**Tethered inspection quadcopter with guard ring**

**Who needs it and why**
- A university research group that watches and inspects structures closely, for hours at a time.
- It builds the aircraft for its own experiments, so every part must be open to change and repair with hand tools.

**Goals**
- Stays up on ground power, on up to 100 m of tether.
- Payload: 0.5 kg for camera and reserve power together.
- Lift at least 1.5 times the flying weight, full tether included, while holding attitude.
- If the supply fails, at least 100 s of power to come down from 100 m.
- The ground unit's stop button must take all power off the rotors.

**Given interfaces**
- Ground unit: isolated 400 V DC, 6 A at most, with a latching stop and a 24 V signal loop. Flight power is rated at 2,000 W.
- Tether: 2.8 mm thick, two power cores and a thin signal pair; 100 m of it weighs 13 N.

**Limits**
- At most 1.25 m across, to pass site gates, and 450 mm high, for the transport crate.
- At most 4.5 kg without tether.
- On the ground, the payload sits at least 200 mm above grass and rubble.

**Loads and environment**
- The guard fends off slow touches. It takes 30 N pressed down at its weakest point without a lasting bend.
- A tether that snags at full thrust must not break its fixing.
- Dry weather, up to 35 °C. No live 400 V metal within reach of a finger.

**Volume, cost and maker**
- Ten a year.
- Parts and materials: at most €3,000 each.
- Made by the institute's prototype workshop, a metal and model shop. Tooling for the whole product may cost €600, and one technician assembles it.

## Design

**Weight, lift and loads**

1. **Weight.** I budget 3.8 kg with a 0.3 kg battery and camera. The full payload makes it 4.0 kg, or 39 N; the tether adds 13 N. Four rotors must therefore hold 52 N, or 13 N each.
2. **Snag load.** Four rotors at 25 N, less 37 N of weight, leave 63 N. I design the tether's fixing for 65 N.

**Rotors inside 1.25 m**

3. **Propeller.** A 370 mm rotor gives 12.5 N at 5,100 rpm and 25 N at 7,200 rpm. Its peak torque of 0.5 N·m takes 0.5 × 754 rad/s = 377 W, so four take 1,508 W. Power for a given thrust goes as 1/diameter. With 300 mm rotors it would be 1,860 W, which leaves only 140 W of the 2,000 W for all losses.
4. **Motor.** A bought 4114 outrunner of 400 rpm/V gives 0.024 N·m per ampere, so the peak takes 21 A. It drives the hub directly.
5. **Place.** The rotors stand 325 mm from the centre. That leaves 30 mm between the tips and the cover, and 90 mm between neighbouring discs.
6. **Blades.** They fold, so they give way backwards when struck. At full speed a 9 g blade, centred about 85 mm out, pulls with some 430 N. A 6 mm steel bush takes this over a 4.2 mm root: 430/(6 × 4.2) = 17 MPa. Milled 7075 plates hold the bush from both sides.

**One narrow stack in the middle**

7. **Decks.** Distribution board, converter and avionics could lie side by side, but each millimetre of cover width pushes the rotors out and adds a millimetre to the span. I stack them on posts on a 128 mm plate, under a cover 115 mm high.
8. **Arms.** Four 20 × 20 × 1.5 tubes of 6063-T6 lie between two 1.9 mm plates. With 30 N on the guard, 549 mm out, the moment at the top plate's edge is 14.6 N·m, about 23 MPa. The fittings set the section: a 17 mm speed controller lies against one side. Turned sleeves keep the bolts from crushing the walls. Two dowels per arm, 60 mm apart, line it up with the stand.

**A guard that comes off in quarters**

9. **Arcs and cord.** A full hoop of 8 × 0.6 steel tube would weigh 0.38 kg. Four 90° arcs joined by a threaded 4 mm cord weigh 0.21 kg, and a bent quarter comes off by two screws. The rotor tips clear the arcs by 35 mm in plan.
10. **Struts.** A load of 30 N at an arc's end, 180 mm off the arm's line, puts 15 + 30 × 180/166 = 48 N on the nearer strut. Taken as free at its far end, a 6 × 1 tube then sees about 290 MPa, so the guard is S355 steel. At the arc's weld, 30 × 112 = 3.4 N·m gives 140 MPa, at which welded 6063 would yield.

**Stand and tether**

11. **Stand.** Four 12 mm aluminium legs, angle rails and one diagonal are TIG welded and held by eight screws. The legs lift the arms 252 mm off the ground, so that the tray's lowest screws stay 226 mm up.
12. **Tether clamp.** It hangs under the middle of the diagonal. From there two ties hold the tether along the bar to the far leg, up which the leads run. The tether passes 9 mm from the diagonal's axis and twists it, so that bar is a closed 10 mm tube. Bending is at most 65 × 350/4 = 5.7 N·m, or 64 MPa at its screw holes.
13. **Why the middle.** A clamp beside the far leg, 141 mm off centre, would save the run along the diagonal. But the full tether would then ask 13 × 141/650 = 2.8 N more of the far rotor and as much less of the near one, and a hard snag would tilt the aircraft with 63 × 0.141 = 8.9 N·m. At 9 mm off centre these are 0.2 N, on the left rotor, and 0.6 N·m.

**From 400 V to four motors**

14. **Converter.** One sealed brick gives 26 V, 1,500 W steadily and 2,000 W for 60 s. Its leads are potted, and the fuse holder's are moulded in. Every joint in the 400 V leads, the tether socket's included, is sleeved with adhesive-lined heat-shrink; so far only the tether plug's sleeve is modelled.
15. **Cooling.** At 1,500 W and 92% efficiency the brick loses 130 W. A fan pushes 5 l/s through 0.14 m² of skived fins, and the air warms by 130/6 = 22 K. I estimate the brick at 37 K over its air.
16. **Reserve.** A 1.8 Ah six-cell battery feeds the bus through an ideal diode. At 35 A, 70% of its charge lasts 0.7 × 1.8 × 3,600/35 = 130 s.
17. **Stop.** The signal pair opens the battery's switch while the ground unit cuts the 400 V.
18. **Braking.** Slowing rotors feed back at most 4 × 2 = 8 A. A 3.3 Ω resistor takes 28.2/3.3 = 8.5 A.
19. **Flight controller.** It rides on four silicone balls at 31 Hz, well below the rotors' 85 to 120 Hz.

**Making ten a year**

- The €600 goes on one forming tool, for the vacuum-formed ABS cover, and on jigs for welding and drilling. A metal cover would screen the satellite receiver and radio.
- Centre plates, tray, leg plates, controller plate and power deck: laser-cut 5052, with one bend in the power deck. The avionics deck is routed from phenolic laminate.
- Arms, legs, rails and diagonal: sawn from stock lengths; the arms are then drilled, and the rails and diagonal coped.
- Crush sleeves, leg collars and pivot bushes: turned from bar.
- Hub plates: milled from 7075. Heat sink: milled and skived from 6063 bar. Distribution board: a four-layer FR4 circuit board.
- Guard: rolled and bent tube, with its plates drilled after welding, so that distortion doesn't move the holes.
- Shroud and tether clamp: nylon powder prints, since their curved passages would otherwise need moulds.
- Bought: motors, blades, speed controllers, converter, fan, battery, sensors, radio, computer, plugs and fasteners.

**Leads that must not be swapped**

- Each use on the board has its own kind or pin count of plug, so the fan's plug can't enter a throttle socket. The four throttle plugs are alike, and each sits beside its own arm. The flight controller's five data plugs and the computer's three plugs are alike too, so each needs a label with the name of its port, which isn't in the model yet.
- Speed controllers and motor leads lie in a PVC duct along each arm. Two cable ties press each controller's heat plate onto a thermal pad on the arm, which stands in the rotor wash. The duct is notched for the ties.

**Assembly and service**

1. Weld and paint the stand and the guard quarters.
2. Fit sleeves, motor, speed controller and duct to each arm.
3. Set the arms on the bottom plate's dowels, add the top plate and bolt through.
4. Fit the distribution board, then the power deck, built up aside, then the avionics deck.
5. Screw on the tray from below, then the stand. Clamp the tether and tie it along the diagonal.
6. Fit the guards, thread the cord and knot it.
7. Test without propellers. Then fit the cover and propellers.

With the cover off, its plug pulled and its straps open, the battery slides out to the right with the tray in place. One post stands back, so that it can swing past the leg.

**Check against the brief**

- Width 1.25 m: met, 1,106 mm.
- Height 450 mm: met, 388 mm.
- Payload 200 mm up: met, 226 mm. The tether clamp hangs lower, 22 mm above the ground, and can touch rubble. This stays open: the buyer must say how high the rubble lies, and the diagonal and clamp must move up the legs to suit.
- Mass 4.5 kg: 4.0 kg budgeted with full payload; to be weighed, since the pieces may come out some 0.3 kg heavier.
- Lift 1.5 times: to be tested. With the left rotor at 25 N, balance in roll and yaw allows 24.6 N right and 24.8 N each near and far. That is 99 N, or 1.9 times.
- Hover with the 0.5 kg payload on 100 m of tether: the left rotor needs 13.2 N and 0.26 N·m, against 0.35 N·m rated. To be tested.
- Flight power 2,000 W: to be tested. The rotor shafts take 1,508 W of it. The converter holds 2,000 W for only 60 s, at which it draws 2,000/(0.92 × 400) = 5.4 A of the 6 A; the voltage lost in the tether adds to this. At 6 A the converter needs 2,000/(0.92 × 6) = 362 V, so the tether may lose 38 V at most; its loss must be worked out from its cores before release.
- 100 s of reserve: to be tested; 130 s by calculation.
- Guard, 30 N: met by calculation, at most 290 MPa in the struts against 355. A hard knock will bend it.
- Snag: the saddle and diagonal hold by calculation. The diagonal sees 64 MPa against 170 for 6063-T6. Each 10 × 4.5 mm ear of the saddle takes 32.5 N and a twist of 32.5 × 9 = 0.29 N·m, some 11 MPa against about 45 for PA12. The clamp's grip and the stand's welds are to be tested. A sideways snag is still to be tested too.
- Stop: to be tested with the tether whole. Missed if it breaks, since the reserve then stays on; the radio can still disarm the motors. The stop button must also act through a radio link of its own, whose receiver opens the battery's switch; how it taps the ground unit has to be worked out, and its range tested.
- 35 °C: to be tested at 1,500 W, and the speed controllers on their pads at 21 A.
- No live metal in reach: to be tested with a test finger. Brick and fuse holder are sealed, the tether plug's contacts are sunk and the joints in the 400 V leads are sleeved.
- Repair with hand tools: missed in part. The bolted groups come apart with hand tools, and a speed controller comes off once its duct is off and its two ties are cut. But the stand and the guard quarters are welded. A new guard quarter also means threading the cord again. Question to the buyer: will a spare stand and spare quarters, changed by their screws, do as repair?
- €3,000: not costed; a priced parts list must come before release. Bought drives, standard tube and flat laser parts serve it.
- €600 of tooling: not costed; the forming tool and the jigs still need quotes. Only the cover has a forming tool.
- One technician: not shown; to be tried on the first aircraft, above all where tray and stand go on from below.

The model that follows still has a stop that works by wire alone, which must change before its release.

design.py (build123d, millimetres) builds the pieces and their assembly, and ends with product, the parts list, where each made piece names the folder of its shop programs. Its other words: bodies: what moves as one, the first standing still; joins: how the copies of a body hold; joints: a tree, each at 0 in the pose drawn; holds_by: the pair that keeps a setting, or hand, or load; cables: drawn only; order: each copy with the way it comes from, and how far; show: about six seconds of the product at work; in_place: wound, tied or threaded where it sits; carries: the load of its use; yearly: how many are made in a year; spec: the ratings, loads, sizes and flows of such a product; drives: what moves each axis; tools: tool points with their payload; balances: it walks, flies, swims or balances. Part 1 of 3:

FILE: design.py
"""Tethered inspection quadcopter: a cross of drilled tubes on a welded stand, four direct-drive rotors inside a corded guard
and the converter, distribution board and avionics stacked under a vented cover."""
import math

from build123d import *


UP = (Align.CENTER, Align.CENTER, Align.MIN)
DOWN = (Align.CENTER, Align.CENTER, Align.MAX)
OUT = (Align.MIN, Align.CENTER, Align.MIN)
BACK = (Align.MAX, Align.CENTER, Align.MIN)
FLIP = Rot(180, 0, 0)

CLEAR_M2_5, CLEAR_M3, WIDE_M3, CLEAR_M4 = 2.9, 3.4, 3.6, 4.5
INSERT_M3, INSERT_M4 = (3, 4, 4), (4, 5, 6)  # heat-set inserts: thread, outside, length
THIN, PLATE, THICK = 1.52, 1.9, 3.42  # sheet gauges

# ---- Arms: near, right, far, left. An arm's own x runs outward from the centre of the aircraft.
ARM_ANGLES = (-90, 0, 90, 180)
ARM_NAMES = ("near", "right", "far", "left")
HANDS = (1, -1, 1, -1)  # the rotor's way of turning (+ anticlockwise), and the side of the arm that carries the duct
ROTOR_ANGLES = (-6, 91, 20, 121)
ARM, ARM_WALL = 20, 1.5
ARM_ROOT, ARM_TIP = 11, 454
ARM_Z = 252
ARM_TOP = ARM_Z + ARM
MOTOR_R, LEG_R = 325, 175
LIGHT_D, LIGHT_PITCH = 10, 17.5
OUTER_ROW, OUTER_COUNT = 431.5, 14
INNER_ROW, INNER_COUNT = 144, 4
SIDE_HOLES = [OUTER_ROW - i * LIGHT_PITCH for i in range(OUTER_COUNT)] + [INNER_ROW - i * LIGHT_PITCH for i in range(INNER_COUNT)]
TOP_HOLES = SIDE_HOLES[1:4]
SPARE_HOLE_R, SPARE_HOLE_D = 351.5, 2.5
CENTRE_BOLTS = (22, 55)
DOWELS, DOWEL_D, DOWEL_L, DOWEL_SEAT, DOWEL_HOLE = (15, 75), 2.5, 6, 2.47, 2.55  # two in the bottom plate set each arm within 0.12 at its leg
LEG_SCREW_PITCH = 21
LEG_SCREWS = (LEG_R - LEG_SCREW_PITCH / 2, LEG_R + LEG_SCREW_PITCH / 2)
GUARD_SCREWS = (OUTER_ROW, 445)
COVER_SCREW_R, RIVET_NUT_HOLE = 118.5, 5
SLEEVE_D, SLEEVE_BORE, SLEEVE_HOLE = 6.9, 4.3, 7  # crush sleeves
SLEEVE_L, SLEEVE_LEAD = ARM - ARM_WALL, 0.3
SLEEVES = CENTRE_BOLTS + LEG_SCREWS + GUARD_SCREWS
DUCT_W, DUCT_WALL, DUCT_FROM, DUCT_TO = 14, 1.2, 94, 288
TAPE_W, TAPE_T, TAPES = 19, 0.3, (104.5, 276.5)
ESC_L, ESC_H, ESC_T, MOTOR_PLUG_R = 40, 17, 7, 258  # the speed controller and the motor's plug lie in the duct
ESC_PLATE = (36, 1, 15)  # its bare heat plate lies on a thermal pad on the arm, which stands in the rotor's wash
ESC_TIES = (LEG_R - 17.8, LEG_R + 17.8)  # on the speed controller's ends, clear of the leg's plate

# ---- Stand
LEG_D, LEG_WALL = 12, 1.2
FOOT_D, FOOT_H, FOOT_SOLE, FOOT_GRIP, FOOT_ROUND = 17, 33, 5, 0.6, 5
LEG_PLATE_L, LEG_PLATE_CORNER = 31, 2
LEG_L = ARM_Z - THICK - FOOT_SOLE
COLLAR_D, COLLAR_BORE, COLLAR_H, COLLAR_Z, COLLAR_LEAD = 15, 12.3, 16, 42, 0.4
RAIL, RAIL_WALL, RAIL_Z = 10, 1.5, 45
RAIL_SPAN = LEG_R * math.sqrt(2)
DIAGONAL_TOP = RAIL_Z + RAIL_WALL + RAIL

# ---- Tether clamp under the diagonal: the tether runs straight down between staggered ribs, and leaves by a split bell mouth 22 below the rails
TETHER_D, TETHER_GROOVE, RISER_D, STOP_LEAD_D = 2.8, 2.4, 2.4, 1.4
CLAMP_X, CLAMP_Y = -9, 0
CLAMP_H, CLAMP_W, CLAMP_T, CLAMP_CORNER = 24, 17, 7, 2
CLAMP_GRIP, CLAMP_GAP = 17, 0.8  # the halves stand apart along the grip, so the screws bear on the tether
CLAMP_SCREW_PITCH, CLAMP_SCREW_DROP = 10, 9.5
CLAMP_RIB_R, CLAMP_RIB_H, CLAMP_RIB_PITCH, CLAMP_RIBS = 0.8, 0.3, 5, 3
MOUTH_R, MOUTH_LIP = 7, 0.8
SADDLE_L, SADDLE_T, SADDLE_SCREW_PITCH, CHEEK_W, CHEEK_PLAY = 34, 4.5, 26, 8, 0.3
SADDLE_SCREWS = [(-CLAMP_X, j * SADDLE_SCREW_PITCH / 2) for j in (1, -1)]
DIAGONAL_HOLES = [(-CLAMP_Y - y, 0) for _, y in SADDLE_SCREWS]
TIE_Z, TIE_W, TIE_T, TIE_HEAD = 215, 2.5, 1, (5, 4.7, 3.6)  # holds the tether's leads to the far leg
TIE_BUNDLE = LEG_D + RISER_D + 0.1
DIAGONAL_TIES = (45, 125)  # hold the tether on top of the diagonal, on its way to the far leg
TETHER_PLUG_AT = (-2, 163, 84)  # the joint hangs on its leads, between the leg's tie and the diagonal's
BOOT_L, BOOT_MOUTH, BOOT_TAIL = 9, (11, 6), 5

# ---- Guard
GUARD_Z, GUARD_R, GUARD_CENTRE, GUARD_SWEEP = 302, 255, 294, 90
GUARD_D, GUARD_WALL = 8, 0.6
STRUT_D, STRUT_WALL, STRUT_BEND_R = 6, 1, 24
STRUT_FROM, STRUT_KNEE, STRUT_Y, STRUT_MEETS = 422, 461, 13.6, 19  # the last in degrees round the arc
GUARD_PLATE_TO, GUARD_PLATE_W, GUARD_PLATE_T, GUARD_PLATE_CORNER = 451, 32, 2.66, 2
CORD_D, KNOT_TURNS, KNOT_PITCH, KNOT_TAIL = 4, 5, 5, 20

# ---- Motor
MOTOR_D, MOTOR_H, MOTOR_FOOT_D, MOTOR_FOOT_H = 46, 28.5, 38, 4
MOTOR_PCD, MOTOR_SEAT_D, PROP_SCREW_PITCH = 25, 20, 12
MOTOR_SCREWS = (MOTOR_R - MOTOR_PCD / 2, MOTOR_R + MOTOR_PCD / 2)
SHAFT_D, SHAFT_PLAY, SHAFT_STUD = 4, 0.03, 4
BEARING_D, BEARING_W, BEARING_ZS = 9, 4, (1.2, 17)  # 684
TOWER_D = 14
STATOR_D, STATOR_H, STATOR_Z, YOKE_D, SLOTS, TOOTH_W = 41, 14, 7, 22, 24, 1.6
COIL_OVER, AIR_GAP, MAGNET_T, MAGNETS = 2, 0.3, 1.2, 22
BELL_FROM, BELL_ROOF, BELL_RIM, BELL_WINDOWS = 5.5, 23.6, 25, 6
LEAD_ANGLE, LEAD_R, LEAD_Z, LEAD_D = 135, 21, 2.4, 3.3  # 14 AWG

# ---- Propeller
PROP_D = 370
BLADE_PIVOT, BLADE_EYE_D, BLADE_ROOT_T = 23, 12, 4.2
# The M4 screw is tightened home on a steel bush, on which the blade swings and pulls with 430 N; a wave washer gives the friction
PIVOT_D, PIVOT_HOLE, BUSH_D, BUSH_LEAD, BLADE_BORE = 4, 4.1, 6, 0.15, 6.1
WASHER_D, WASHER_BORE, WASHER_T = 12, 6.4, 0.5
WAVES, WAVE_T, WAVE_FREE, WAVE_ROOM = 3, 0.15, 1.1, 0.8  # a light preload washer: it holds a folded blade, and lets a running one find its line
FOLD = (-123, 137)  # back to the lower hub, and forward to a spacer
HUB_GAP = BLADE_ROOT_T + 2 * WASHER_T + WAVE_ROOM
HUB_MIDDLE_R, HUB_END_R, HUB_LOWER_T, HUB_UPPER_T = 11, 6, 4, 2
HUB_WINDOW_X, HUB_WINDOW_D, HUB_EYE_D = 13, 8, 5
# radius, leading edge's y and z, chord, blade angle, thickness
BLADE_NECK = ((31, 5.8, 0, 11.6, 0, 3.6), (39, 7, 1.2, 15, 10, 3.4), (48, 8.6, 2.4, 25, 18, 3.1), (58, 9.5, 3, 33, 20, 2.9))
BLADE_SPAN = (BLADE_NECK[-1], (100, 8.2, 2.4, 26.5, 16, 2.3), (145, 6.6, 1.6, 19, 12, 1.6), (PROP_D / 2, 5, 0.8, 12, 10, 1))
SEAT_Z = ARM_TOP + MOTOR_H
GAP_Z = SEAT_Z + HUB_LOWER_T
HUB_TOP = GAP_Z + HUB_GAP + HUB_UPPER_T

# ---- Cover
RIVET_NUT_HEAD = 0.8
COVER_Z = ARM_TOP + RIVET_NUT_HEAD
STEEL_WASHER_T = 0.5
COVER_BASE, COVER_TOP, COVER_H, COVER_WALL, COVER_ROUND = 224, 208, 115, 1.6, 6
TAN_LEAN = (COVER_BASE - COVER_TOP) / 2 / COVER_H
COVER_LEAN, COS_LEAN = math.degrees(math.atan(TAN_LEAN)), math.cos(math.atan(TAN_LEAN))
COVER_FLAT = COVER_BASE / 2 - (COVER_H - COVER_ROUND) * TAN_LEAN - COVER_ROUND / COS_LEAN  # half of the top, between its bends
VENTS, VENT_D, VENT_PITCH, VENT_H = 3, 15.5, 33, 62
RIM_W, RIM_ROUND = 2.5, 2  # what trimming leaves of the formed flange
LIP_W, LIP_REACH = 40, 124.5
SEAM_R, SEAM_DEPTH, SEAM_INSET = 2, 0.8, 2

# ---- Centre plates and tray
CENTRE_PLATE, PLATE_CORNER, PLATE_WINDOW, PLATE_WINDOW_AT = 128, 6, 22, 27
TRAY_L, TRAY_W, TRAY_SHOULDER, TRAY_NOSE, TRAY_NOSE_W, TRAY_CORNER = 160, 92, 50, 92, 42, 4
TRAY_POST_H = 20
END_POST_X, END_POST_Y, NOSE_POST_X, NOSE_POST_Y = 74, 40, 16, 84
GATE_POST_X = 50  # the far right post stands back, so that the battery swings out past the right leg
TRAY_POSTS = [(GATE_POST_X, END_POST_Y), (END_POST_X, -END_POST_Y), (-END_POST_X, END_POST_Y), (-END_POST_X, -END_POST_Y),
              *[(i * NOSE_POST_X, j * NOSE_POST_Y) for i in (1, -1) for j in (1, -1)]]
BOTTOM_Z = ARM_Z - PLATE
TRAY_TOP = BOTTOM_Z - TRAY_POST_H
BOTTOM_WINDOW, BOTTOM_WINDOW_AT = (44, 20), (40, 25)
BATTERY, BATTERY_PAD_T, TRAY_WINDOW = (128, 70, 14), 1.5, 44
BATTERY_Z = TRAY_TOP + BATTERY_PAD_T
STRAP_X, STRAP_W, STRAP_T, STRAP_SLOT = 35, 16, 1, (19, 3)  # the straps close under the tray, and stay in their slots when slackened
# The camera looks out level between the near and left legs; the range sensor looks down beside the diagonal
CAMERA_XY, CAMERA_TURN, LENS_D, LENS_L = (-22.5, -57.5), -45, 10, 6
RANGE_XY, RANGE_WINDOW = (22, 54), 13
SENSOR_CASE, SENSOR_SCREW_PITCH, SENSOR_THREAD = (28, 22, 12), 22, 5.5

# ---- Distribution board
BOARD, BOARD_T, BOARD_CORNER, BOARD_HOLES, BOARD_HOLE_D, BOARD_POST_H = 100, 1.6, 4, 88, 3.2, 10
BOARD_Z = ARM_TOP + PLATE + BOARD_POST_H
BOARD_TOP = BOARD_Z + BOARD_T
# Amass AS, XT and MR and JST VH, XH, PH and GH connectors: socket's length, width and height, pitch of the poles, length of the plug outside it.
# Tether, converter, battery, speed controllers, throttles, computer, fan, brake resistor and stop lead each have a kind that fits none of the others.
# Each pair is a keyed shroud and nose without its contacts, and the shroud is always on the fixed half
CONNECTORS = {"XT30": (14, 10.2, 5.2, 5, 8), "XT60": (16.4, 15.6, 8.2, 7.2, 9), "XT90": (24.6, 20.9, 10.3, 10.9, 13), "AS150": (26, 29, 13, 16, 18),
              "MR30": (12, 13.4, 5.3, 3.5, 8), "VH2": (15, 7.9, 8.5, 3.96, 4), "XH2": (11.5, 7.4, 6.1, 2.5, 4),
              "PH2": (7.7, 6, 4.8, 2, 4), "PH3": (7.7, 8, 4.8, 2, 4), "PH4": (7.7, 10, 4.8, 2, 4), "PH8": (7.7, 18, 4.8, 2, 4), "GH": (5, 9, 4.4, 1.25, 4)}
SOCKET_WALL, PLUG_TIGHT = 0.7, 0.04
POLE_HOLES = {"VH2": 1.7, "XT30": 1.9, "XT90": 3.8, "AS150": 5.2}
# ports on the board's edges: the edge's direction, and the place along it
ESC_PORTS = [(a, 17 * s) for a, s in zip(ARM_ANGLES, HANDS)]
THROTTLE_PORTS = [(a, 30 * s) for a, s in zip(ARM_ANGLES, HANDS)]
CONVERTER_PORT, BATTERY_PORT, HARNESS_PORT, FAN_PORT, COMPUTER_PORT = (90, -6), (0, 12), (180, 14), (-90, -14), (0, -4.5)
BRAKE_PORT, STOP_PORT = (180, -2), (90, -32)
POWER_PORTS = [("AS150", CONVERTER_PORT), ("XT90", BATTERY_PORT), ("VH2", BRAKE_PORT), *[("XT30", p) for p in ESC_PORTS]]

# ---- Power deck
DECK_POSTS, LOWER_POST_H, UPPER_POST_H = 116, 30, 50
POST_THREAD, STUD, STUD_UNDERCUT = 8, 6, 0.75
POWER_Z = ARM_TOP + PLATE + LOWER_POST_H
POWER_TOP = POWER_Z + THIN
FLANGE_W, FLANGE_H, FLANGE_FROM, FLANGE_BEND_R = 66, 66, 70, 2
BRICK_WINDOW = (44, 84)
BRICK, BRICK_HOLES = (61, 117, 13), (50.8, 106.7)  # full brick
# The converter's four leads are potted into its end, so that no live metal lies open under the cover: 0 V, +26 V, tether -, tether +
BUS_LEAD_D = 5  # 10 AWG
POTTING, BRICK_LEADS, LEAD_BOOT, LEAD_BOOT_WALL = (58, 8, 11), ((-25, BUS_LEAD_D), (-13, BUS_LEAD_D), (14, RISER_D), (24, RISER_D)), 3, 1
PAD_T = 0.5
# 0.14 m2 of skived fins with 5 l/s ducted through them give 0.28 K/W: the converter runs 18 K over its air in hover (63 W lost), and 37 K at 1500 W (130 W)
SINK_BASE, FIN_H, FIN_L, FIN_T, FIN_PITCH, FINS = 4, 28, 98, 0.5, 2.5, 25
SINK_W = (FINS - 1) * FIN_PITCH + FIN_T
SINK_Z = POWER_TOP + BRICK[2] + PAD_T
FUSE_BOX, FUSE_X, FUSE_SCREW_PITCH, FUSE_LEAD_PITCH = (16, 50, 14), 46, 36, 8
FAN_S, FAN_T, FAN_P, FAN_HOLE, FAN_BORE, FAN_HUB, FAN_BLADES, FAN_ARMS, FAN_ARM = 60, 15, 50, 4.3, 57, 29, 7, 3, 2.4
GRILLE_WIRE, GRILLE_RINGS = 1.6, (8, 14, 20, 26)
FAN_H = 34  # its axis above the deck's underside, in the middle of the fins
FAN_Y = -(FLANGE_FROM + FLANGE_BEND_R + THIN)
# The shroud leads all of the fan's air through the fins, and turns it down and out through the cover's open floor
SHROUD_WALL, SHROUD_PLAY, SHROUD_SKIRT, SHROUD_TO, SHROUD_TURN_R, FUNNEL_WALL = 1.2, 0.5, 2, 98, 26, 2
SHROUD_W = BRICK[0] + 2 * SHROUD_PLAY
SHROUD_BOSS_D, SHROUD_BOSS_L, SHROUD_FOOT, SHROUD_FOOT_Y = 10, 8, 8, 44
SHROUD_FEET = [(i * (SHROUD_W + SHROUD_FOOT) / 2, SHROUD_FOOT_Y) for i in (1, -1)]
RESISTOR, RESISTOR_AT, RESISTOR_HOLES, RESISTOR_FOOT, RESISTOR_SPAN = (14, 27.3, 14.8), (-47, 5), (19.8, 18.3), (8, 9, 2), 51  # aluminium-housed, 25 W
RESISTOR_EARS = [(i * RESISTOR_HOLES[0] / 2, i * RESISTOR_HOLES[1] / 2) for i in (1, -1)]

# ---- Avionics deck
AVIONICS_Z, AVIONICS_T = POWER_TOP + UPPER_POST_H, 2
AVIONICS_TOP = AVIONICS_Z + AVIONICS_T
FUNNEL_NOTCH = (68, 9)
# Four hollow balls of 0.5 N/mm carry the controller and its plate, 54 g, at 31 Hz; the rotors turn at 85 to 120 Hz
DAMPER_D, DAMPER_H, DAMPER_WALL, DAMPER_NECK, DAMPER_HEAD, DAMPER_HEAD_T, DAMPER_PITCH = 11, 8, 0.8, 6, 8, 1.5, (40, 70)
CARRIER_EAR = 14
PILOT, PILOT_H, PILOT_HOLES, PILOT_THREAD = 54, 15, 45, 5
COMPUTER, COMPUTER_HOLES, COMPUTER_X, COMPUTER_POST_H = (30, 65, 1.6), (23, 58), 46, 10
RADIO, RADIO_AT, RADIO_SCREW_PITCH, AERIAL_H = (22, 34, 11), (-45, 33), 20, 14
GNSS_D, GNSS_H, GNSS_Y, GNSS_EARS, GNSS_EAR_T, GNSS_POST_H = 30, 11, 54, 38, 2, 10


def grid(x, y):
    return [(i * x / 2, j * y / 2) for i in (1, -1) for j in (1, -1)]


def polar(r, degrees):
    return r * math.cos(math.radians(degrees)), r * math.sin(math.radians(degrees))


BOLT_PLACES = [polar(r, a) for a in ARM_ANGLES for r in CENTRE_BOLTS]
DOWEL_PLACES = [polar(r, a) for a in ARM_ANGLES for r in DOWELS]
RESISTOR_SCREWS = [(RESISTOR_AT[0] + x, RESISTOR_AT[1] + y) for x, y in RESISTOR_EARS]
SENSOR_HOLES = [(i * SENSOR_SCREW_PITCH / 2, 0) for i in (1, -1)]
SENSOR_SCREWS = [(x + dx, y + dy) for (x, y), turn in ((CAMERA_XY, CAMERA_TURN), (RANGE_XY, 0)) for dx, dy in (polar(r, turn) for r, _ in SENSOR_HOLES)]
FUSE_SCREWS = [(FUSE_X, j * FUSE_SCREW_PITCH / 2) for j in (1, -1)]
COMPUTER_SCREWS = [(COMPUTER_X + x, y) for x, y in grid(*COMPUTER_HOLES)]
RADIO_SCREWS = [(RADIO_AT[0], RADIO_AT[1] + j * RADIO_SCREW_PITCH / 2) for j in (1, -1)]
GNSS_SCREWS = [(i * GNSS_EARS / 2, GNSS_Y) for i in (1, -1)]
AVIONICS_HOLES = ((CLEAR_M3, grid(DECK_POSTS, DECK_POSTS) + RADIO_SCREWS + GNSS_SCREWS), (CLEAR_M2_5, COMPUTER_SCREWS), (DAMPER_NECK, grid(*DAMPER_PITCH)))
# Under the motor the arm's top wall clears the shaft's end, and its bottom wall lets a driver through to the screws
ARM_TOP_HOLES = ((LIGHT_D, (*TOP_HOLES, MOTOR_R)), (RIVET_NUT_HOLE, (COVER_SCREW_R,)), (CLEAR_M4, CENTRE_BOLTS),
                 (WIDE_M3, LEG_SCREWS), (CLEAR_M3, MOTOR_SCREWS + GUARD_SCREWS), (SPARE_HOLE_D, (SPARE_HOLE_R,)))
ARM_BOTTOM_HOLES = ((LIGHT_D, TOP_HOLES), (SLEEVE_HOLE, SLEEVES + MOTOR_SCREWS), (DOWEL_HOLE, DOWELS))

# Where each module takes its plugs: the mouth's floor in the module's own coordinates, and the way that it faces.
PILOT_PORTS = {"harness": (-PILOT / 2, -8, 5, 180), "radio": (-PILOT / 2, 10, 5, 180), "range": (-14, PILOT / 2, 5, 90),
               "gnss": (PILOT / 2, 12, 5, 0), "computer": (14, -PILOT / 2, 5, -90), "converter": (-14, -PILOT / 2, 5, -90)}
COMPUTER_PORTS = {"power": (COMPUTER[0] / 2, 2, COMPUTER[2], 0), "camera": (COMPUTER[0] / 2, -14, COMPUTER[2], 0), "pilot": (0, -COMPUTER[1] / 2, COMPUTER[2], -90)}
RADIO_PORT = (0, -RADIO[1] / 2, 5, -90)
GNSS_PORT = (0, GNSS_D / 2, 2, 90)
SENSOR_PORT = (SENSOR_CASE[0] / 2, 0, 6, 0)
BRICK_PORT = (-BRICK[0] / 2, -34, 4, 180)


def port(x, y, z, facing):
    return Pos(x, y, z) * Rot(0, 0, facing)


def board_port(facing, along):
    return Rot(0, 0, facing) * Pos(BOARD / 2, along, BOARD_TOP)


# ======== Frame

def make_arm():
    with BuildPart() as arm:
        with BuildSketch(Plane.YZ.offset(ARM_ROOT)):
            Rectangle(ARM, ARM)
            Rectangle(ARM - 2 * ARM_WALL, ARM - 2 * ARM_WALL, mode=Mode.SUBTRACT)
        extrude(amount=ARM_TIP - ARM_ROOT)
        with BuildSketch(Plane.XZ):
            with Locations(*[(x, 0) for x in SIDE_HOLES]):
                Circle(LIGHT_D / 2)
        extrude(amount=ARM, both=True, mode=Mode.SUBTRACT)
        for way, holes in ((1, ARM_TOP_HOLES), (-1, ARM_BOTTOM_HOLES)):
            with BuildSketch():
                for d, places in holes:
                    with Locations(*[(x, 0) for x in places]):
                        Circle(d / 2)
            extrude(amount=way * ARM, mode=Mode.SUBTRACT)
    return arm.part


def make_crush_sleeve():
    with BuildPart() as sleeve:
        Cylinder(SLEEVE_D / 2, SLEEVE_L, align=UP)
        chamfer(sleeve.edges().filter_by(GeomType.CIRCLE), SLEEVE_LEAD)
        Cylinder(SLEEVE_BORE / 2, SLEEVE_L, align=UP, mode=Mode.SUBTRACT)
    return sleeve.part


def make_duct():
    with BuildPart() as duct:
        with BuildSketch(Plane.YZ.offset(DUCT_FROM)):
            Rectangle(DUCT_W, ARM, align=(Align.MIN, Align.CENTER))
            Rectangle(DUCT_W - DUCT_WALL, ARM - 2 * DUCT_WALL, align=(Align.MIN, Align.CENTER), mode=Mode.SUBTRACT)
        extrude(amount=DUCT_TO - DUCT_FROM)
        with Locations(*[(r, 0, 0) for r in ESC_TIES]):  # notches for the speed controller's ties
            Box(TIE_W + 1.5, ESC_T + PAD_T + TIE_T + 1, ARM, align=(Align.CENTER, Align.MIN, Align.CENTER), mode=Mode.SUBTRACT)
    return duct.part


def make_tape():
    with BuildPart() as tape:
        with BuildSketch(Plane.YZ):
            RectangleRounded(ARM + DUCT_W + 2 * TAPE_T, ARM + 2 * TAPE_T, TAPE_T)
            Rectangle(ARM + DUCT_W, ARM, mode=Mode.SUBTRACT)
        extrude(amount=TAPE_W / 2, both=True)
    return tape.part


def make_top_plate():
    with BuildPart() as plate:
        with BuildSketch():
            RectangleRounded(CENTRE_PLATE, CENTRE_PLATE, PLATE_CORNER)
            with GridLocations(2 * PLATE_WINDOW_AT, 2 * PLATE_WINDOW_AT, 2, 2):
                RectangleRounded(PLATE_WINDOW, PLATE_WINDOW, PLATE_CORNER, mode=Mode.SUBTRACT)
            with Locations(*BOLT_PLACES):
                Circle(CLEAR_M4 / 2, mode=Mode.SUBTRACT)
            with Locations(*grid(BOARD_HOLES, BOARD_HOLES), *grid(DECK_POSTS, DECK_POSTS)):
                Circle(CLEAR_M3 / 2, mode=Mode.SUBTRACT)
        extrude(amount=PLATE)
    return plate.part


def tray_outline():
    """The outline and post holes that the tray shares with the bottom plate."""
    quarter = [(TRAY_L / 2, TRAY_W / 2), (TRAY_SHOULDER, TRAY_W / 2), (TRAY_NOSE_W / 2, TRAY_NOSE)]
    half = quarter + [(-x, y) for x, y in reversed(quarter)]
    with BuildSketch() as outline:
        Polygon(*half, *[(-x, -y) for x, y in half], align=None)
        fillet(outline.vertices(), TRAY_CORNER)
        with Locations(*TRAY_POSTS):
            Circle(CLEAR_M3 / 2, mode=Mode.SUBTRACT)
    return outline.sketch


def make_bottom_plate():
    outline = tray_outline()
    with BuildPart() as plate:
        with BuildSketch():
            add(outline)
            with GridLocations(2 * BOTTOM_WINDOW_AT[0], 2 * BOTTOM_WINDOW_AT[1], 2, 2):
                RectangleRounded(*BOTTOM_WINDOW, PLATE_CORNER, mode=Mode.SUBTRACT)
            with Locations(*BOLT_PLACES):
                Circle(CLEAR_M4 / 2, mode=Mode.SUBTRACT)
            with Locations(*DOWEL_PLACES):
                Circle(DOWEL_SEAT / 2, mode=Mode.SUBTRACT)  # reamed
        extrude(amount=PLATE)
    return plate.part


def make_tray():
    outline = tray_outline()
    with BuildPart() as tray:
        with BuildSketch():
            add(outline)
            with GridLocations(2 * STRAP_X, BATTERY[1] + STRAP_T, 2, 2):
                SlotOverall(*STRAP_SLOT, mode=Mode.SUBTRACT)
            RectangleRounded(TRAY_WINDOW, TRAY_WINDOW, PLATE_CORNER, mode=Mode.SUBTRACT)
            with Locations(RANGE_XY):
                Circle(RANGE_WINDOW / 2, mode=Mode.SUBTRACT)
            with Locations(*SENSOR_SCREWS):
                Circle(CLEAR_M3 / 2, mode=Mode.SUBTRACT)
        extrude(amount=PLATE)
    return tray.part


def make_battery_pad():
    with BuildPart() as pad:
        with BuildSketch():
            RectangleRounded(*BATTERY[:2], 2)
        extrude(amount=BATTERY_PAD_T)
    return pad.part


# ======== Stand: aluminium, TIG welded

def make_leg():
    with BuildPart() as leg:
        with BuildSketch():
            Circle(LEG_D / 2)
            Circle(LEG_D / 2 - LEG_WALL, mode=Mode.SUBTRACT)
        extrude(amount=LEG_L)
    return leg.part


def make_leg_plate():
    with BuildPart() as plate:
        with BuildSketch():
            RectangleRounded(LEG_PLATE_L, ARM, LEG_PLATE_CORNER)
            with GridLocations(LEG_SCREW_PITCH, 0, 2, 1):
                Circle(3 / 2, mode=Mode.SUBTRACT)  # tapped M3
        extrude(amount=THICK)
    return plate.part


def make_leg_collar():
    with BuildPart() as collar:
        Cylinder(COLLAR_D / 2, COLLAR_H, align=UP)
        Cylinder(COLLAR_BORE / 2, COLLAR_H, align=UP, mode=Mode.SUBTRACT)
        chamfer(collar.edges().filter_by(GeomType.CIRCLE), COLLAR_LEAD)
    return collar.part


def coped_bar(span, hollow):
    """A square bar along x on z = 0, less a square hollow at the given place, with both ends coped to collars that stand span apart."""
    y, z, size = hollow
    with BuildPart() as bar:
        with BuildSketch(Plane.YZ):
            Rectangle(RAIL, RAIL, align=(Align.CENTER, Align.MIN))
            with Locations((y, z)):
                Rectangle(size, size, align=(Align.CENTER, Align.MIN), mode=Mode.SUBTRACT)
        extrude(amount=span / 2, both=True)
        with GridLocations(span, 0, 2, 1):
            Cylinder(COLLAR_D / 2, RAIL, align=UP, mode=Mode.SUBTRACT)
    return bar.part


def make_rail():
    return coped_bar(RAIL_SPAN, (RAIL_WALL, RAIL_WALL, RAIL))  # an angle, its upright leg at -y


def make_diagonal():
    tube = coped_bar(2 * LEG_R, (0, RAIL_WALL, RAIL - 2 * RAIL_WALL))  # a closed section, since the tether twists it
    with BuildPart() as diagonal:
        add(tube)
        with Locations(*DIAGONAL_HOLES):
            Cylinder(CLEAR_M3 / 2, RAIL, align=UP, mode=Mode.SUBTRACT)  # for the tether's clamp
    return diagonal.part


def clamp_half(first_rib):
    """Half of the tether's clamp: its parting face is on x = 0, and the tether runs down the z axis from z = 0."""
    r, flare = TETHER_GROOVE / 2, CLAMP_H - CLAMP_GRIP - MOUTH_LIP
    with BuildPart() as half:
        with BuildSketch():
            RectangleRounded(2 * CLAMP_T, CLAMP_W, CLAMP_CORNER)
        extrude(amount=-CLAMP_H)
        with BuildSketch(Plane.XZ):
            with BuildLine():
                Polyline((0, -CLAMP_H), (0, 0), (r, 0), (r, flare - CLAMP_H))
                mouth = RadiusArc((r, flare - CLAMP_H), (r + MOUTH_R - math.sqrt(MOUTH_R ** 2 - flare ** 2), -CLAMP_H), -MOUTH_R)
                Line(mouth @ 1, (0, -CLAMP_H))
            make_face()
            with Locations(*[(r + CLAMP_RIB_R - CLAMP_RIB_H, -first_rib - n * CLAMP_RIB_PITCH) for n in range(CLAMP_RIBS)]):
                Circle(CLAMP_RIB_R, mode=Mode.SUBTRACT)
        revolve(axis=Axis.Z, mode=Mode.SUBTRACT)
        split(bisect_by=Plane.YZ)
        Box(CLAMP_GAP, CLAMP_W, CLAMP_GRIP, align=DOWN, mode=Mode.SUBTRACT)
        with BuildSketch(Plane.YZ):
            with Locations((0, -CLAMP_SCREW_DROP)):
                with GridLocations(CLAMP_SCREW_PITCH, 0, 2, 1):
                    Circle(CLEAR_M3 / 2)
        extrude(amount=CLAMP_T, mode=Mode.SUBTRACT)
    return half.part


def make_tether_cap():
    return clamp_half(CLAMP_RIB_PITCH)


def make_tether_saddle():
    half = clamp_half(CLAMP_RIB_PITCH / 2)
    with BuildPart() as saddle:
        with Locations((CLAMP_GAP / 2, 0)):  # a cheek keeps the tether off the diagonal's side
            Box(-CLAMP_X - RAIL / 2 - CHEEK_PLAY - CLAMP_GAP / 2, CHEEK_W, RAIL, align=OUT)
        Cylinder(TETHER_D / 2, RAIL, align=UP, mode=Mode.SUBTRACT)
        add(half)
        with BuildSketch():
            with Locations((-CLAMP_X, 0)):
                RectangleRounded(RAIL, SADDLE_L, CLAMP_CORNER)
            with Locations(*SADDLE_SCREWS):
                Circle(CLEAR_M3 / 2, mode=Mode.SUBTRACT)
        extrude(amount=-SADDLE_T)
    return saddle.part


def make_plug_boot():
    with BuildPart() as boot:
        with BuildSketch():
            Ellipse(BOOT_MOUTH[0] / 2, BOOT_MOUTH[1] / 2)
        with BuildSketch(Plane.XY.offset(-BOOT_L)):
            Circle(BOOT_TAIL / 2)
        loft()
        Cylinder(TETHER_D / 2, BOOT_L, align=DOWN, mode=Mode.SUBTRACT)
    return boot.part


def make_foot():
    with BuildPart() as foot:
        Cylinder(FOOT_D / 2, FOOT_H, align=UP)
        fillet(foot.edges().group_by(Axis.Z)[0], FOOT_ROUND)
        fillet(foot.edges().group_by(Axis.Z)[-1], 1.5)
        with Locations((0, 0, FOOT_SOLE)):
            Cylinder((LEG_D - FOOT_GRIP) / 2, FOOT_H, align=UP, mode=Mode.SUBTRACT)
    return foot.part


# ======== Guard: steel, TIG welded

def make_guard_arc():
    with BuildPart() as arc:
        with BuildSketch(Plane.XZ.rotated((0, 0, -GUARD_SWEEP / 2))):
            with Locations((GUARD_R, 0)):
                Circle(GUARD_D / 2)
                Circle(GUARD_D / 2 - GUARD_WALL, mode=Mode.SUBTRACT)
        revolve(axis=Axis.Z, revolution_arc=GUARD_SWEEP)
    return arc.part


def strut_line(side):
    """A strut's root, knee and the point where it aims at the arc's centre line, from its root; and the arc's direction there."""
    x, y = polar(GUARD_R, STRUT_MEETS)
    head = Vector(GUARD_CENTRE + x - STRUT_FROM, side * (y - STRUT_Y), GUARD_Z - ARM_Z - STRUT_D / 2)
    return Vector(0, 0, 0), Vector(STRUT_KNEE - STRUT_FROM, 0, 0), head, Vector(*polar(1, 90 + side * STRUT_MEETS))


def make_strut_left():
    root, knee, head, along = strut_line(1)
    with BuildPart() as strut:
        with BuildLine() as path:
            FilletPolyline(root, knee, head, radius=STRUT_BEND_R)
        with BuildSketch(Plane.YZ):
            Circle(STRUT_D / 2)
            Circle(STRUT_D / 2 - STRUT_WALL, mode=Mode.SUBTRACT)
        sweep(path=path.line)
        with Locations(Plane(head, z_dir=along)):
            Cylinder(GUARD_D / 2, 3 * GUARD_D, mode=Mode.SUBTRACT)  # coped to the arc
    return strut.part


def make_strut_right():
    left = make_strut_left()
    with BuildPart() as strut:
        add(left)
        mirror(about=Plane.XZ, mode=Mode.REPLACE)
    return strut.part


def make_guard_plate():
    with BuildPart() as plate:
        with BuildSketch():
            RectangleRounded(GUARD_PLATE_TO - STRUT_FROM, GUARD_PLATE_W, GUARD_PLATE_CORNER, align=(Align.MIN, Align.CENTER))
            with Locations(*[(x - STRUT_FROM, 0) for x in GUARD_SCREWS]):
                Circle(CLEAR_M3 / 2, mode=Mode.SUBTRACT)
        extrude(amount=GUARD_PLATE_T)
    return plate.part


def make_guard_cord():
    """One loop, drawn taut against the inner side of the four arcs and knotted where it leaves the right one."""
    r = GUARD_R - (GUARD_D / 2 - GUARD_WALL - CORD_D / 2) + 0.03
    corner = GUARD_CENTRE + r * math.sqrt(2)
    x, y = polar(r, GUARD_SWEEP / 2)
    knot = Plane((GUARD_CENTRE + x, y, 0), x_dir=(0, 0, 1), z_dir=(-1, 1, 0))
    with BuildPart() as cord:
        with BuildLine() as path:
            FilletPolyline(*[polar(corner, a) for a in ARM_ANGLES], radius=r, close=True)
        with BuildSketch(path.wire() ^ 0):
            Circle(CORD_D / 2)
        sweep(path=path.wire())
        for turn in range(KNOT_TURNS):
            with Locations(knot.location * Pos(0, 0, KNOT_PITCH * (turn + 1)) * Rot(0, 20 * (-1) ** turn, 0)):
                Torus(CORD_D * 0.55, CORD_D * 0.42)
        with Locations(knot.location * Pos(-1, 0.5, KNOT_PITCH * (KNOT_TURNS + 0.6)) * Rot(-12, -20, 0)):
            Cylinder(CORD_D * 0.42, KNOT_TAIL, align=UP)
    return cord.part


# ======== Motor, bought as one unit

def make_motor_base():
    with BuildPart() as base:
        Cylinder(MOTOR_FOOT_D / 2, MOTOR_FOOT_H, align=UP)
        chamfer(base.edges().group_by(Axis.Z)[0], 1)
        with PolarLocations(MOTOR_PCD / 2, 4, 45):
            Cylinder(4, MOTOR_FOOT_H, align=UP, mode=Mode.SUBTRACT)  # air inlets
        with PolarLocations(MOTOR_PCD / 2, 4):
            Cylinder(3 / 2, MOTOR_FOOT_H, align=UP, mode=Mode.SUBTRACT)
        with Locations(Rot(0, 0, LEAD_ANGLE) * Pos(LEAD_R, 0, 0.4)):
            Box(4, 3 * LEAD_D + 1, MOTOR_FOOT_H, align=BACK)  # sleeve of the three leads
        Cylinder(TOWER_D / 2, STATOR_Z + STATOR_H, align=UP)
        Cylinder(BEARING_D / 2 - 0.7, MOTOR_H, align=UP, mode=Mode.SUBTRACT)
        Cylinder(BEARING_D / 2, BEARING_ZS[0] + BEARING_W, align=UP, mode=Mode.SUBTRACT)
        with Locations((0, 0, BEARING_ZS[1])):
            Cylinder(BEARING_D / 2, BEARING_W, align=UP, mode=Mode.SUBTRACT)
    return base.part


def make_motor_stator():
    with BuildPart() as stator:
        with BuildSketch(Plane.XY.offset(STATOR_Z)):
            Circle(STATOR_D / 2)
            Circle(STATOR_D / 2 - 1, mode=Mode.SUBTRACT)
            with PolarLocations(STATOR_D / 2, SLOTS, 180 / SLOTS):
                Rectangle(4, 1.2, mode=Mode.SUBTRACT)  # slot openings
            with PolarLocations((STATOR_D + YOKE_D) / 4 - 0.5, SLOTS):
                Rectangle((STATOR_D - YOKE_D) / 2, TOOTH_W)
            Circle(YOKE_D / 2)
            Circle(TOWER_D / 2, mode=Mode.SUBTRACT)
        extrude(amount=STATOR_H)
    return stator.part


def make_motor_winding():
    inner, outer = YOKE_D / 2 + 0.5, STATOR_D / 2 - 1.4
    spread = math.tan(math.pi / SLOTS) * 0.9
    with BuildPart() as coil:
        for r in (inner, outer):
            with BuildSketch(Plane.YZ.offset(r)):
                with Locations((0, STATOR_Z + STATOR_H / 2)):
                    SlotOverall(STATOR_H + 2 * COIL_OVER, 2 * r * spread, rotation=90)
        loft(ruled=True)
        with Locations((0, 0, STATOR_Z)):
            Box(STATOR_D, TOOTH_W, STATOR_H, align=OUT, mode=Mode.SUBTRACT)
    with BuildPart() as winding:
        with PolarLocations(0, SLOTS):
            add(coil.part)
        with BuildSketch(Plane.XY.offset(STATOR_Z - COIL_OVER - 0.4)):  # the links from coil to coil
            Circle(inner + 3)
            Circle(inner + 1, mode=Mode.SUBTRACT)
        extrude(amount=1.2)
    return winding.part


def make_motor_bearing():
    with BuildPart() as bearing:
        Cylinder(BEARING_D / 2, BEARING_W, align=UP)
        Cylinder(SHAFT_D / 2, BEARING_W, align=UP, mode=Mode.SUBTRACT)
        with BuildSketch(Plane.XY, Plane.XY.offset(BEARING_W)):  # shields
            Circle(BEARING_D / 2 - 0.7)
            Circle(SHAFT_D / 2 + 0.8, mode=Mode.SUBTRACT)
        extrude(amount=0.3, both=True, mode=Mode.SUBTRACT)
    return bearing.part


def make_motor_bell():
    bore, boss = STATOR_D / 2 + AIR_GAP + MAGNET_T, SHAFT_D / 2 + 0.8
    with BuildPart() as bell:
        with BuildSketch(Plane.XZ):
            Polygon((SHAFT_D / 2, BEARING_ZS[1] + BEARING_W), (boss, BEARING_ZS[1] + BEARING_W), (boss, BELL_ROOF), (bore, BELL_ROOF), (bore, BELL_FROM),
                    (MOTOR_D / 2 - 0.5, BELL_FROM), (MOTOR_D / 2, BELL_FROM + 0.5), (MOTOR_D / 2, BELL_ROOF - 3), (MOTOR_D / 2 - 0.3, BELL_ROOF - 2.7),
                    (MOTOR_D / 2, BELL_ROOF - 2.4), (MOTOR_D / 2, BELL_RIM - 0.8), (MOTOR_D / 2 - 0.8, BELL_RIM), (MOTOR_SEAT_D / 2, MOTOR_H), (SHAFT_D / 2, MOTOR_H), align=None)
        revolve(axis=Axis.Z)
        with BuildSketch(Plane.XY.offset(BELL_ROOF - 0.6)) as windows:
            with PolarLocations(MOTOR_SEAT_D / 2 + 1.5, BELL_WINDOWS, 180 / BELL_WINDOWS):
                Polygon((0, -3.5), (13, -9.5), (13, 9.5), (0, 3.5), align=None)
            fillet(windows.vertices(), 2)
        extrude(amount=MOTOR_H, mode=Mode.SUBTRACT)
        with Locations((0, 0, BELL_ROOF)):
            with PolarLocations(PROP_SCREW_PITCH / 2, 4):
                Cylinder(3 / 2, MOTOR_H, align=UP, mode=Mode.SUBTRACT)
    return bell.part


def make_motor_magnets():
    inner = STATOR_D / 2 + AIR_GAP
    with BuildPart() as magnets:
        with BuildSketch(Plane.XY.offset(STATOR_Z)):
            Circle(inner + MAGNET_T)
            Circle(inner, mode=Mode.SUBTRACT)
            with PolarLocations(inner, MAGNETS):
                Rectangle(1.5 * MAGNET_T, 1, mode=Mode.SUBTRACT)
        extrude(amount=STATOR_H)
    return magnets.part


def make_motor_shaft():
    with BuildPart() as shaft:
        with Locations((0, 0, -0.6)):
            Cylinder(SHAFT_D / 2, MOTOR_H + 0.6, align=UP)
        with Locations((0, 0, MOTOR_H)):
            Cylinder((SHAFT_D - SHAFT_PLAY) / 2, SHAFT_STUD, align=UP)  # pilot of the hub
        chamfer(shaft.edges().group_by(Axis.Z)[-1], 0.4)
        with BuildSketch(Plane.XY.offset(BEARING_ZS[0])):  # groove for a DIN 6799 clip
            Circle(SHAFT_D / 2)
            Circle(3.2 / 2, mode=Mode.SUBTRACT)
        extrude(amount=-0.65, mode=Mode.SUBTRACT)
    return shaft.part


def make_motor_clip():
    with BuildPart() as clip:
        with BuildSketch(Plane.XY.offset(BEARING_ZS[0])):
            Circle(7 / 2)
            Circle(3.2 / 2, mode=Mode.SUBTRACT)
            Rectangle(4, 2.7, align=(Align.MIN, Align.CENTER), mode=Mode.SUBTRACT)
        extrude(amount=-0.6)
    return clip.part


# ======== Propeller

def hub_outline():
    """The outline, windows and motor screw holes that both hub plates share."""
    touch = math.degrees(math.acos((HUB_MIDDLE_R - HUB_END_R) / BLADE_PIVOT))
    (ax, ay), (bx, by) = polar(HUB_MIDDLE_R, touch), polar(HUB_END_R, touch)
    bx += BLADE_PIVOT
    with BuildSketch() as outline:
        with BuildLine():
            for s in (1, -1):
                ThreePointArc((s * bx, -s * by), (s * (BLADE_PIVOT + HUB_END_R), 0), (s * bx, s * by))
                Line((s * bx, s * by), (s * ax, s * ay))
                ThreePointArc((s * ax, s * ay), (0, s * HUB_MIDDLE_R), (-s * ax, s * ay))
                Line((-s * ax, s * ay), (-s * bx, s * by))
        make_face()
        with GridLocations(2 * HUB_WINDOW_X, 0, 2, 1):
            Circle(HUB_WINDOW_D / 2, mode=Mode.SUBTRACT)
        with GridLocations(0, PROP_SCREW_PITCH, 1, 2):
            Circle(CLEAR_M3 / 2, mode=Mode.SUBTRACT)
    return outline.sketch


def make_hub_lower():
    outline = hub_outline()
    with BuildPart() as hub:
        with BuildSketch():
            add(outline)
            Circle(SHAFT_D / 2, mode=Mode.SUBTRACT)  # reamed, on the motor's shaft
            with GridLocations(2 * BLADE_PIVOT, 0, 2, 1):
                Circle(PIVOT_D / 2, mode=Mode.SUBTRACT)  # tapped M4
        extrude(amount=HUB_LOWER_T)
    return hub.part


def make_hub_upper():
    outline = hub_outline()
    with BuildPart() as hub:
        with BuildSketch():
            add(outline)
            Circle(HUB_EYE_D / 2, mode=Mode.SUBTRACT)
            with GridLocations(2 * BLADE_PIVOT, 0, 2, 1):
                Circle(PIVOT_HOLE / 2, mode=Mode.SUBTRACT)
        extrude(amount=HUB_UPPER_T)
    return hub.part


def make_pivot_bush():
    with BuildPart() as bush:
        Cylinder(BUSH_D / 2, HUB_GAP, align=UP)
        chamfer(bush.edges().filter_by(GeomType.CIRCLE), BUSH_LEAD)
        Cylinder(PIVOT_HOLE / 2, HUB_GAP, align=UP, mode=Mode.SUBTRACT)
    return bush.part


def aerofoil(r, lead_y, lead_z, chord, angle, thick):
    """The blade's section at radius r, with the pivot at the origin."""
    plane = Plane((r - BLADE_PIVOT, lead_y, lead_z), x_dir=(0, *polar(1, angle)), z_dir=(1, 0, 0))
    camber = chord * angle / 600
    stations = ((1, 0.07), (0.7, 0.33), (0.35, 0.5), (0.1, 0.36))
    upper = [(-chord * u, 4 * camber * u * (1 - u) + thick * t) for u, t in stations]
    lower = [(-chord * u, 4 * camber * u * (1 - u) - thick * t) for u, t in reversed(stations)]
    with BuildSketch(plane) as section:
        with BuildLine():
            Spline(*upper, (0, 0), *lower)
            Line(lower[-1], upper[0])
        make_face()
    return section.sketch


def make_blade_ccw():
    neck, span = [aerofoil(*row) for row in BLADE_NECK], [aerofoil(*row) for row in BLADE_SPAN]
    with BuildPart() as blade:
        loft(neck)
        loft(span)
        with BuildSketch():
            with Locations((BLADE_EYE_D / 4, 0)):
                SlotOverall(BLADE_EYE_D * 1.5, BLADE_EYE_D)
            Circle(BLADE_BORE / 2, mode=Mode.SUBTRACT)
        extrude(amount=BLADE_ROOT_T / 2, both=True)
    return blade.part


def make_blade_cw():
    other = make_blade_ccw()
    with BuildPart() as blade:
        add(other)
        mirror(about=Plane.XZ, mode=Mode.REPLACE)
    return blade.part


# ======== Cover

def cover_body(inset):
    with BuildPart() as body:
        for plane, mode in ((Plane.XZ, Mode.ADD), (Plane.YZ, Mode.INTERSECT)):
            with BuildSketch(plane):
                Trapezoid(COVER_BASE - 2 * inset / COS_LEAN, COVER_H - inset, 90 - COVER_LEAN, align=(Align.CENTER, Align.MIN))
            extrude(amount=COVER_BASE, both=True, mode=mode)
        fillet(body.edges().filter_by(lambda edge: edge.center().Z > 1), COVER_ROUND - inset)
    return body.part


def cover_rim():
    """The outline to which the formed flange is trimmed: a narrow rim, and a lip over each arm."""
    edge = COVER_BASE / 2 + RIM_W
    with BuildSketch() as lip:
        with BuildLine():
            ThreePointArc((edge, -LIP_W / 2), (LIP_REACH, 0), (edge, LIP_W / 2))
            Line((edge, LIP_W / 2), (edge, -LIP_W / 2))
        make_face()
    with BuildSketch() as rim:
        RectangleRounded(2 * edge, 2 * edge, COVER_ROUND + RIM_W)
        with PolarLocations(0, 4):
            add(lip.sketch)
        fillet([v for v in rim.vertices() if abs(min(abs(v.X), abs(v.Y)) - LIP_W / 2) < 0.01], COVER_ROUND)
    return rim.sketch


def flanged_body(inset, flange):
    """The cover's outside, or the room at an inset from it, flaring into a flange that ends below z = 0."""
    body = cover_body(inset)
    with BuildPart() as flanged:
        add(body)
        with Locations((0, 0, COVER_WALL - inset)):
            Box(flange, flange, 2 * COVER_WALL, align=DOWN)
        level = flanged.faces().filter_by_position(Axis.Z, COVER_WALL - inset - 0.01, COVER_WALL - inset + 0.01)[0]
        fillet(level.inner_wires()[0].edges(), RIM_ROUND + inset)
    return flanged.part


def cover_seams(inset):
    """The creases beside the corners, on the near and far walls, or their ridges at an inset from them."""
    top = COVER_H - COVER_ROUND
    with BuildPart() as seams:
        for i, j in grid(2, 2):
            head = Vector(i * (COVER_FLAT - SEAM_INSET), j * (COVER_BASE / 2 - top * TAN_LEAN + SEAM_R - SEAM_DEPTH), top)
            with Locations(Plane(head, z_dir=(-i * TAN_LEAN, -j * TAN_LEAN, 1))):
                Cylinder(SEAM_R + inset, 2 * (top - COVER_WALL - 2 * RIM_ROUND + inset))
        fillet(seams.edges().filter_by(GeomType.CIRCLE), 0.9 * SEAM_R + inset)
    return seams.part

def make_cover():
    """One shell, vacuum formed in a hollow tool; it carries only itself, and may thin to 0.5 in its top corners."""
    outside, hollow, rim = flanged_body(0, 2 * LIP_REACH + 10), flanged_body(COVER_WALL, 2 * LIP_REACH + 20), cover_rim()
    creases, ridges = cover_seams(0), cover_seams(COVER_WALL)
    with BuildPart() as room:
        add(hollow)
        add(ridges, mode=Mode.SUBTRACT)
    with BuildPart() as cover:
        add(outside)
        add([room.part, creases], mode=Mode.SUBTRACT)
        extrude(rim, amount=COVER_H + 1, dir=(0, 0, 1), mode=Mode.INTERSECT)
        with PolarLocations(COVER_SCREW_R, 4):
            Cylinder(CLEAR_M3 / 2, COVER_WALL, align=UP, mode=Mode.SUBTRACT)
        with BuildSketch(Plane.XZ, Plane.YZ):
            with Locations((0, VENT_H)):
                with GridLocations(VENT_PITCH, 0, VENTS, 1):
                    Circle(VENT_D / 2)
        extrude(amount=COVER_BASE, both=True, mode=Mode.SUBTRACT)
    return cover.part


# ======== Decks and power

def make_distribution_board():
    with BuildPart() as board:
        with BuildSketch():
            RectangleRounded(BOARD, BOARD, BOARD_CORNER)
            with GridLocations(BOARD_HOLES, BOARD_HOLES, 2, 2):
                Circle(BOARD_HOLE_D / 2, mode=Mode.SUBTRACT)
            for kind, (facing, along) in POWER_PORTS:
                length, _, _, pitch, _ = CONNECTORS[kind]
                with Locations(*[Rot(0, 0, facing) * Pos(BOARD / 2 - length, along + pole * pitch / 2) for pole in (1, -1)]):
                    Circle(POLE_HOLES[kind] / 2, mode=Mode.SUBTRACT)
        extrude(amount=BOARD_T)
    return board.part


def power_deck_floor():
    with BuildSketch() as floor:
        RectangleRounded(CENTRE_PLATE, CENTRE_PLATE, PLATE_CORNER)
        Rectangle(FLANGE_W, FLANGE_FROM, align=(Align.CENTER, Align.MAX))
        RectangleRounded(*BRICK_WINDOW, PLATE_CORNER, mode=Mode.SUBTRACT)
        with Locations(*grid(DECK_POSTS, DECK_POSTS), *grid(*BRICK_HOLES), *FUSE_SCREWS, *SHROUD_FEET, *RESISTOR_SCREWS):
            Circle(CLEAR_M3 / 2, mode=Mode.SUBTRACT)
    return floor.sketch


def fan_flange():
    """The upright flange, with y = 0 at the deck's underside."""
    with BuildSketch() as flange:
        with Locations((0, FLANGE_BEND_R + THIN)):
            Rectangle(FLANGE_W, FLANGE_H - FLANGE_BEND_R - THIN, align=(Align.CENTER, Align.MIN))
        fillet(flange.vertices().group_by(Axis.Y)[-1], PLATE_CORNER)
        with Locations((0, FAN_H)):
            Circle(FAN_BORE / 2, mode=Mode.SUBTRACT)
            with GridLocations(FAN_P, FAN_P, 2, 2):
                Circle(CLEAR_M4 / 2, mode=Mode.SUBTRACT)
    return flange.sketch


def make_power_deck():
    floor, flange = power_deck_floor(), fan_flange()
    with BuildPart() as deck:
        extrude(floor, amount=THIN)
        with BuildSketch(Plane.XZ.offset(FLANGE_FROM)):
            Rectangle(FLANGE_W, THIN, align=(Align.CENTER, Align.MIN))
        revolve(axis=Axis((0, -FLANGE_FROM, THIN + FLANGE_BEND_R), (-1, 0, 0)), revolution_arc=90)
        with BuildSketch(Plane.XZ.offset(-FAN_Y)):
            add(flange)
        extrude(amount=-THIN)
    return deck.part


def make_avionics_deck():
    with BuildPart() as deck:
        with BuildSketch() as plan:
            Rectangle(CENTRE_PLATE, CENTRE_PLATE)
            with Locations((0, -CENTRE_PLATE / 2)):
                Rectangle(*FUNNEL_NOTCH, align=(Align.CENTER, Align.MIN), mode=Mode.SUBTRACT)
            fillet(plan.vertices().filter_by(lambda v: abs(v.X) < DECK_POSTS / 2), PLATE_CORNER / 2)
            fillet(plan.vertices().filter_by(lambda v: abs(v.X) > DECK_POSTS / 2), PLATE_CORNER)
            for d, places in AVIONICS_HOLES:
                with Locations(*places):
                    Circle(d / 2, mode=Mode.SUBTRACT)
        extrude(amount=AVIONICS_T)
    return deck.part


def make_controller_plate():
    with BuildPart() as plate:
        with BuildSketch():
            Rectangle(PILOT, PILOT)
            with GridLocations(DAMPER_PITCH[0], 0, 2, 1):
                SlotCenterToCenter(DAMPER_PITCH[1], CARRIER_EAR, rotation=90)
            with GridLocations(*DAMPER_PITCH, 2, 2):
                Circle(DAMPER_NECK / 2, mode=Mode.SUBTRACT)
            with GridLocations(PILOT_HOLES, PILOT_HOLES, 2, 2):
                Circle(CLEAR_M3 / 2, mode=Mode.SUBTRACT)
        extrude(amount=THIN)
    return plate.part


def make_heat_sink():
    with BuildPart() as sink:
        Box(SINK_W, BRICK[1], SINK_BASE, align=UP)
        with GridLocations(*BRICK_HOLES, 2, 2):
            Cylinder(CLEAR_M3 / 2, SINK_BASE, align=UP, mode=Mode.SUBTRACT)
        with BuildSketch(Plane.XY.offset(SINK_BASE)):
            with GridLocations(FIN_PITCH, 0, FINS, 1):
                Rectangle(FIN_T, FIN_L)
        extrude(amount=FIN_H)
    return sink.part


def make_shroud():
    """In the power deck's coordinates: a funnel from the fan, a tunnel over the fins, and a hood that opens downward."""
    floor = SINK_Z - POWER_Z + SINK_BASE
    high, face, throat = FIN_H + SHROUD_PLAY, FAN_Y + THIN, -BRICK[1] / 2 - SHROUD_PLAY
    with BuildPart() as funnel:
        for wall, mode in ((FUNNEL_WALL, Mode.ADD), (0, Mode.SUBTRACT)):
            with BuildSketch(Plane.XZ.offset(-face - FUNNEL_WALL)):
                with Locations((0, FAN_H)):
                    RectangleRounded(FAN_BORE + 2 * wall, FAN_BORE + 2 * wall, FAN_BORE / 2 + wall - 1)
            with BuildSketch(Plane.XZ.offset(-throat)):
                with Locations((0, floor + high / 2)):
                    RectangleRounded(SHROUD_W + 2 * wall, high + 2 * wall, 1 + wall)
            loft(ruled=True, mode=mode)
    with BuildPart() as shroud:
        for wall, mode in ((SHROUD_WALL, Mode.ADD), (0, Mode.SUBTRACT)):
            with BuildSketch(Plane.YZ) as side:
                with Locations((throat, floor - SHROUD_SKIRT)):
                    Rectangle(SHROUD_TO + wall - throat, SHROUD_SKIRT + high + wall, align=Align.MIN)
                fillet(side.vertices().group_by(Axis.X)[-1].sort_by(Axis.Y)[-1], SHROUD_TURN_R + wall)
            extrude(amount=SHROUD_W / 2 + wall, both=True, mode=mode)
        add(funnel.part)
        with BuildSketch(Plane.XZ.offset(-face)):
            with Locations((0, FAN_H)):
                RectangleRounded(FAN_S, FAN_S, SHROUD_BOSS_D / 2)
                RectangleRounded(FAN_BORE, FAN_BORE, FAN_BORE / 2 - 1, mode=Mode.SUBTRACT)
        extrude(amount=-FUNNEL_WALL)
        for d, mode in ((SHROUD_BOSS_D, Mode.ADD), (INSERT_M4[1], Mode.SUBTRACT)):
            with BuildSketch(Plane.XZ.offset(-face)):
                with Locations(*[(x, FAN_H + z) for x, z in grid(FAN_P, FAN_P)]):
                    Circle(d / 2)
            extrude(amount=-SHROUD_BOSS_L, mode=mode)
        with Locations(*[(x, y, THIN) for x, y in SHROUD_FEET]):
            Box(SHROUD_FOOT, SHROUD_FOOT, floor + SHROUD_FOOT - THIN, align=UP)
            Cylinder(INSERT_M3[1] / 2, INSERT_M3[2] + 2, align=UP, mode=Mode.SUBTRACT)
    return shroud.part


def make_speed_controller_pad():
    with BuildPart() as pad:
        Box(ESC_PLATE[0], ESC_PLATE[2], PAD_T, align=UP)
    return pad.part


def make_thermal_pad():
    with BuildPart() as pad:
        with BuildSketch():
            RectangleRounded(*BRICK[:2], 2)
            with GridLocations(*BRICK_HOLES, 2, 2):
                Circle(CLEAR_M3 / 2, mode=Mode.SUBTRACT)
        extrude(amount=PAD_T)
    return pad.part


# ======== Bought electrics

def nose(kind, grip=0):
    """The keyed part of a plug that enters its socket: the mouth is at x = 0 and faces +x."""
    length, width, height = CONNECTORS[kind][:3]
    with BuildPart() as tongue:
        with BuildSketch(Plane.YZ) as face:
            with Locations((0, height / 2)):
                Rectangle(width - 2 * SOCKET_WALL + grip, height - 2 * SOCKET_WALL + grip)
            chamfer(face.vertices().group_by(Axis.X)[-1], height / 5)
        extrude(amount=-length / 2)
    return tongue.part


def make_socket(kind):
    hollow = nose(kind)
    with BuildPart() as socket:
        Box(*CONNECTORS[kind][:3], align=BACK)
        add(hollow, mode=Mode.SUBTRACT)
    return socket.part


def make_plug(kind):
    _, width, height, _, grip = CONNECTORS[kind]
    tongue = nose(kind, PLUG_TIGHT)
    with BuildPart() as plug:
        Box(grip, width, height, align=OUT)
        chamfer(plug.edges().filter_by(Axis.X), height / 10)
        add(tongue)
    return plug.part


def make_converter():
    hollow = nose("GH")
    with BuildPart() as brick:
        with BuildSketch():
            RectangleRounded(*BRICK[:2], 2)
            with GridLocations(*BRICK_HOLES, 2, 2):
                Circle(3 / 2, mode=Mode.SUBTRACT)
        extrude(amount=BRICK[2])
        with Locations((0, (BRICK[1] + POTTING[1]) / 2)):
            Box(*POTTING, align=UP)
        for x, d in BRICK_LEADS:
            with Locations(Plane((x, BRICK[1] / 2 + POTTING[1], POTTING[2] / 2), z_dir=(0, 1, 0))):
                Cone(d / 2 + LEAD_BOOT_WALL, (d + LEAD_BOOT_WALL) / 2, LEAD_BOOT, align=UP)
        with Locations(port(*BRICK_PORT)):
            add(hollow, mode=Mode.SUBTRACT)
    return brick.part


def make_fuse_holder():
    with BuildPart() as holder:
        Box(*FUSE_BOX, align=UP)
        fillet(holder.edges().filter_by(Axis.Y).group_by(Axis.Z)[-1], 4)
        with GridLocations(0, FUSE_SCREW_PITCH, 1, 2):
            Cylinder(3 / 2, 6, align=UP, mode=Mode.SUBTRACT)
    return holder.part


def make_brake_resistor():
    with BuildPart() as resistor:
        Box(*RESISTOR, align=UP)
        fillet(resistor.edges().filter_by(Axis.Y).group_by(Axis.Z)[-1], 4)
        with Locations(*RESISTOR_EARS):
            Box(*RESISTOR_FOOT, align=UP)
            Cylinder(CLEAR_M3 / 2, RESISTOR_FOOT[2], align=UP, mode=Mode.SUBTRACT)
        with Locations((0, 0, RESISTOR[2] / 2)):
            Cylinder(2, RESISTOR_SPAN, rotation=(90, 0, 0))  # sleeved solder tags
    return resistor.part


def make_speed_controller():
    flat = (Align.CENTER, Align.MIN, Align.CENTER)
    with BuildPart() as esc:
        with Locations((0, ESC_PLATE[1])):
            Box(ESC_L, ESC_T - ESC_PLATE[1], ESC_H, align=flat)
        fillet(esc.edges().filter_by(Axis.X).group_by(Axis.Y)[-1], 2.5)
        Box(*ESC_PLATE, align=flat)
    return esc.part
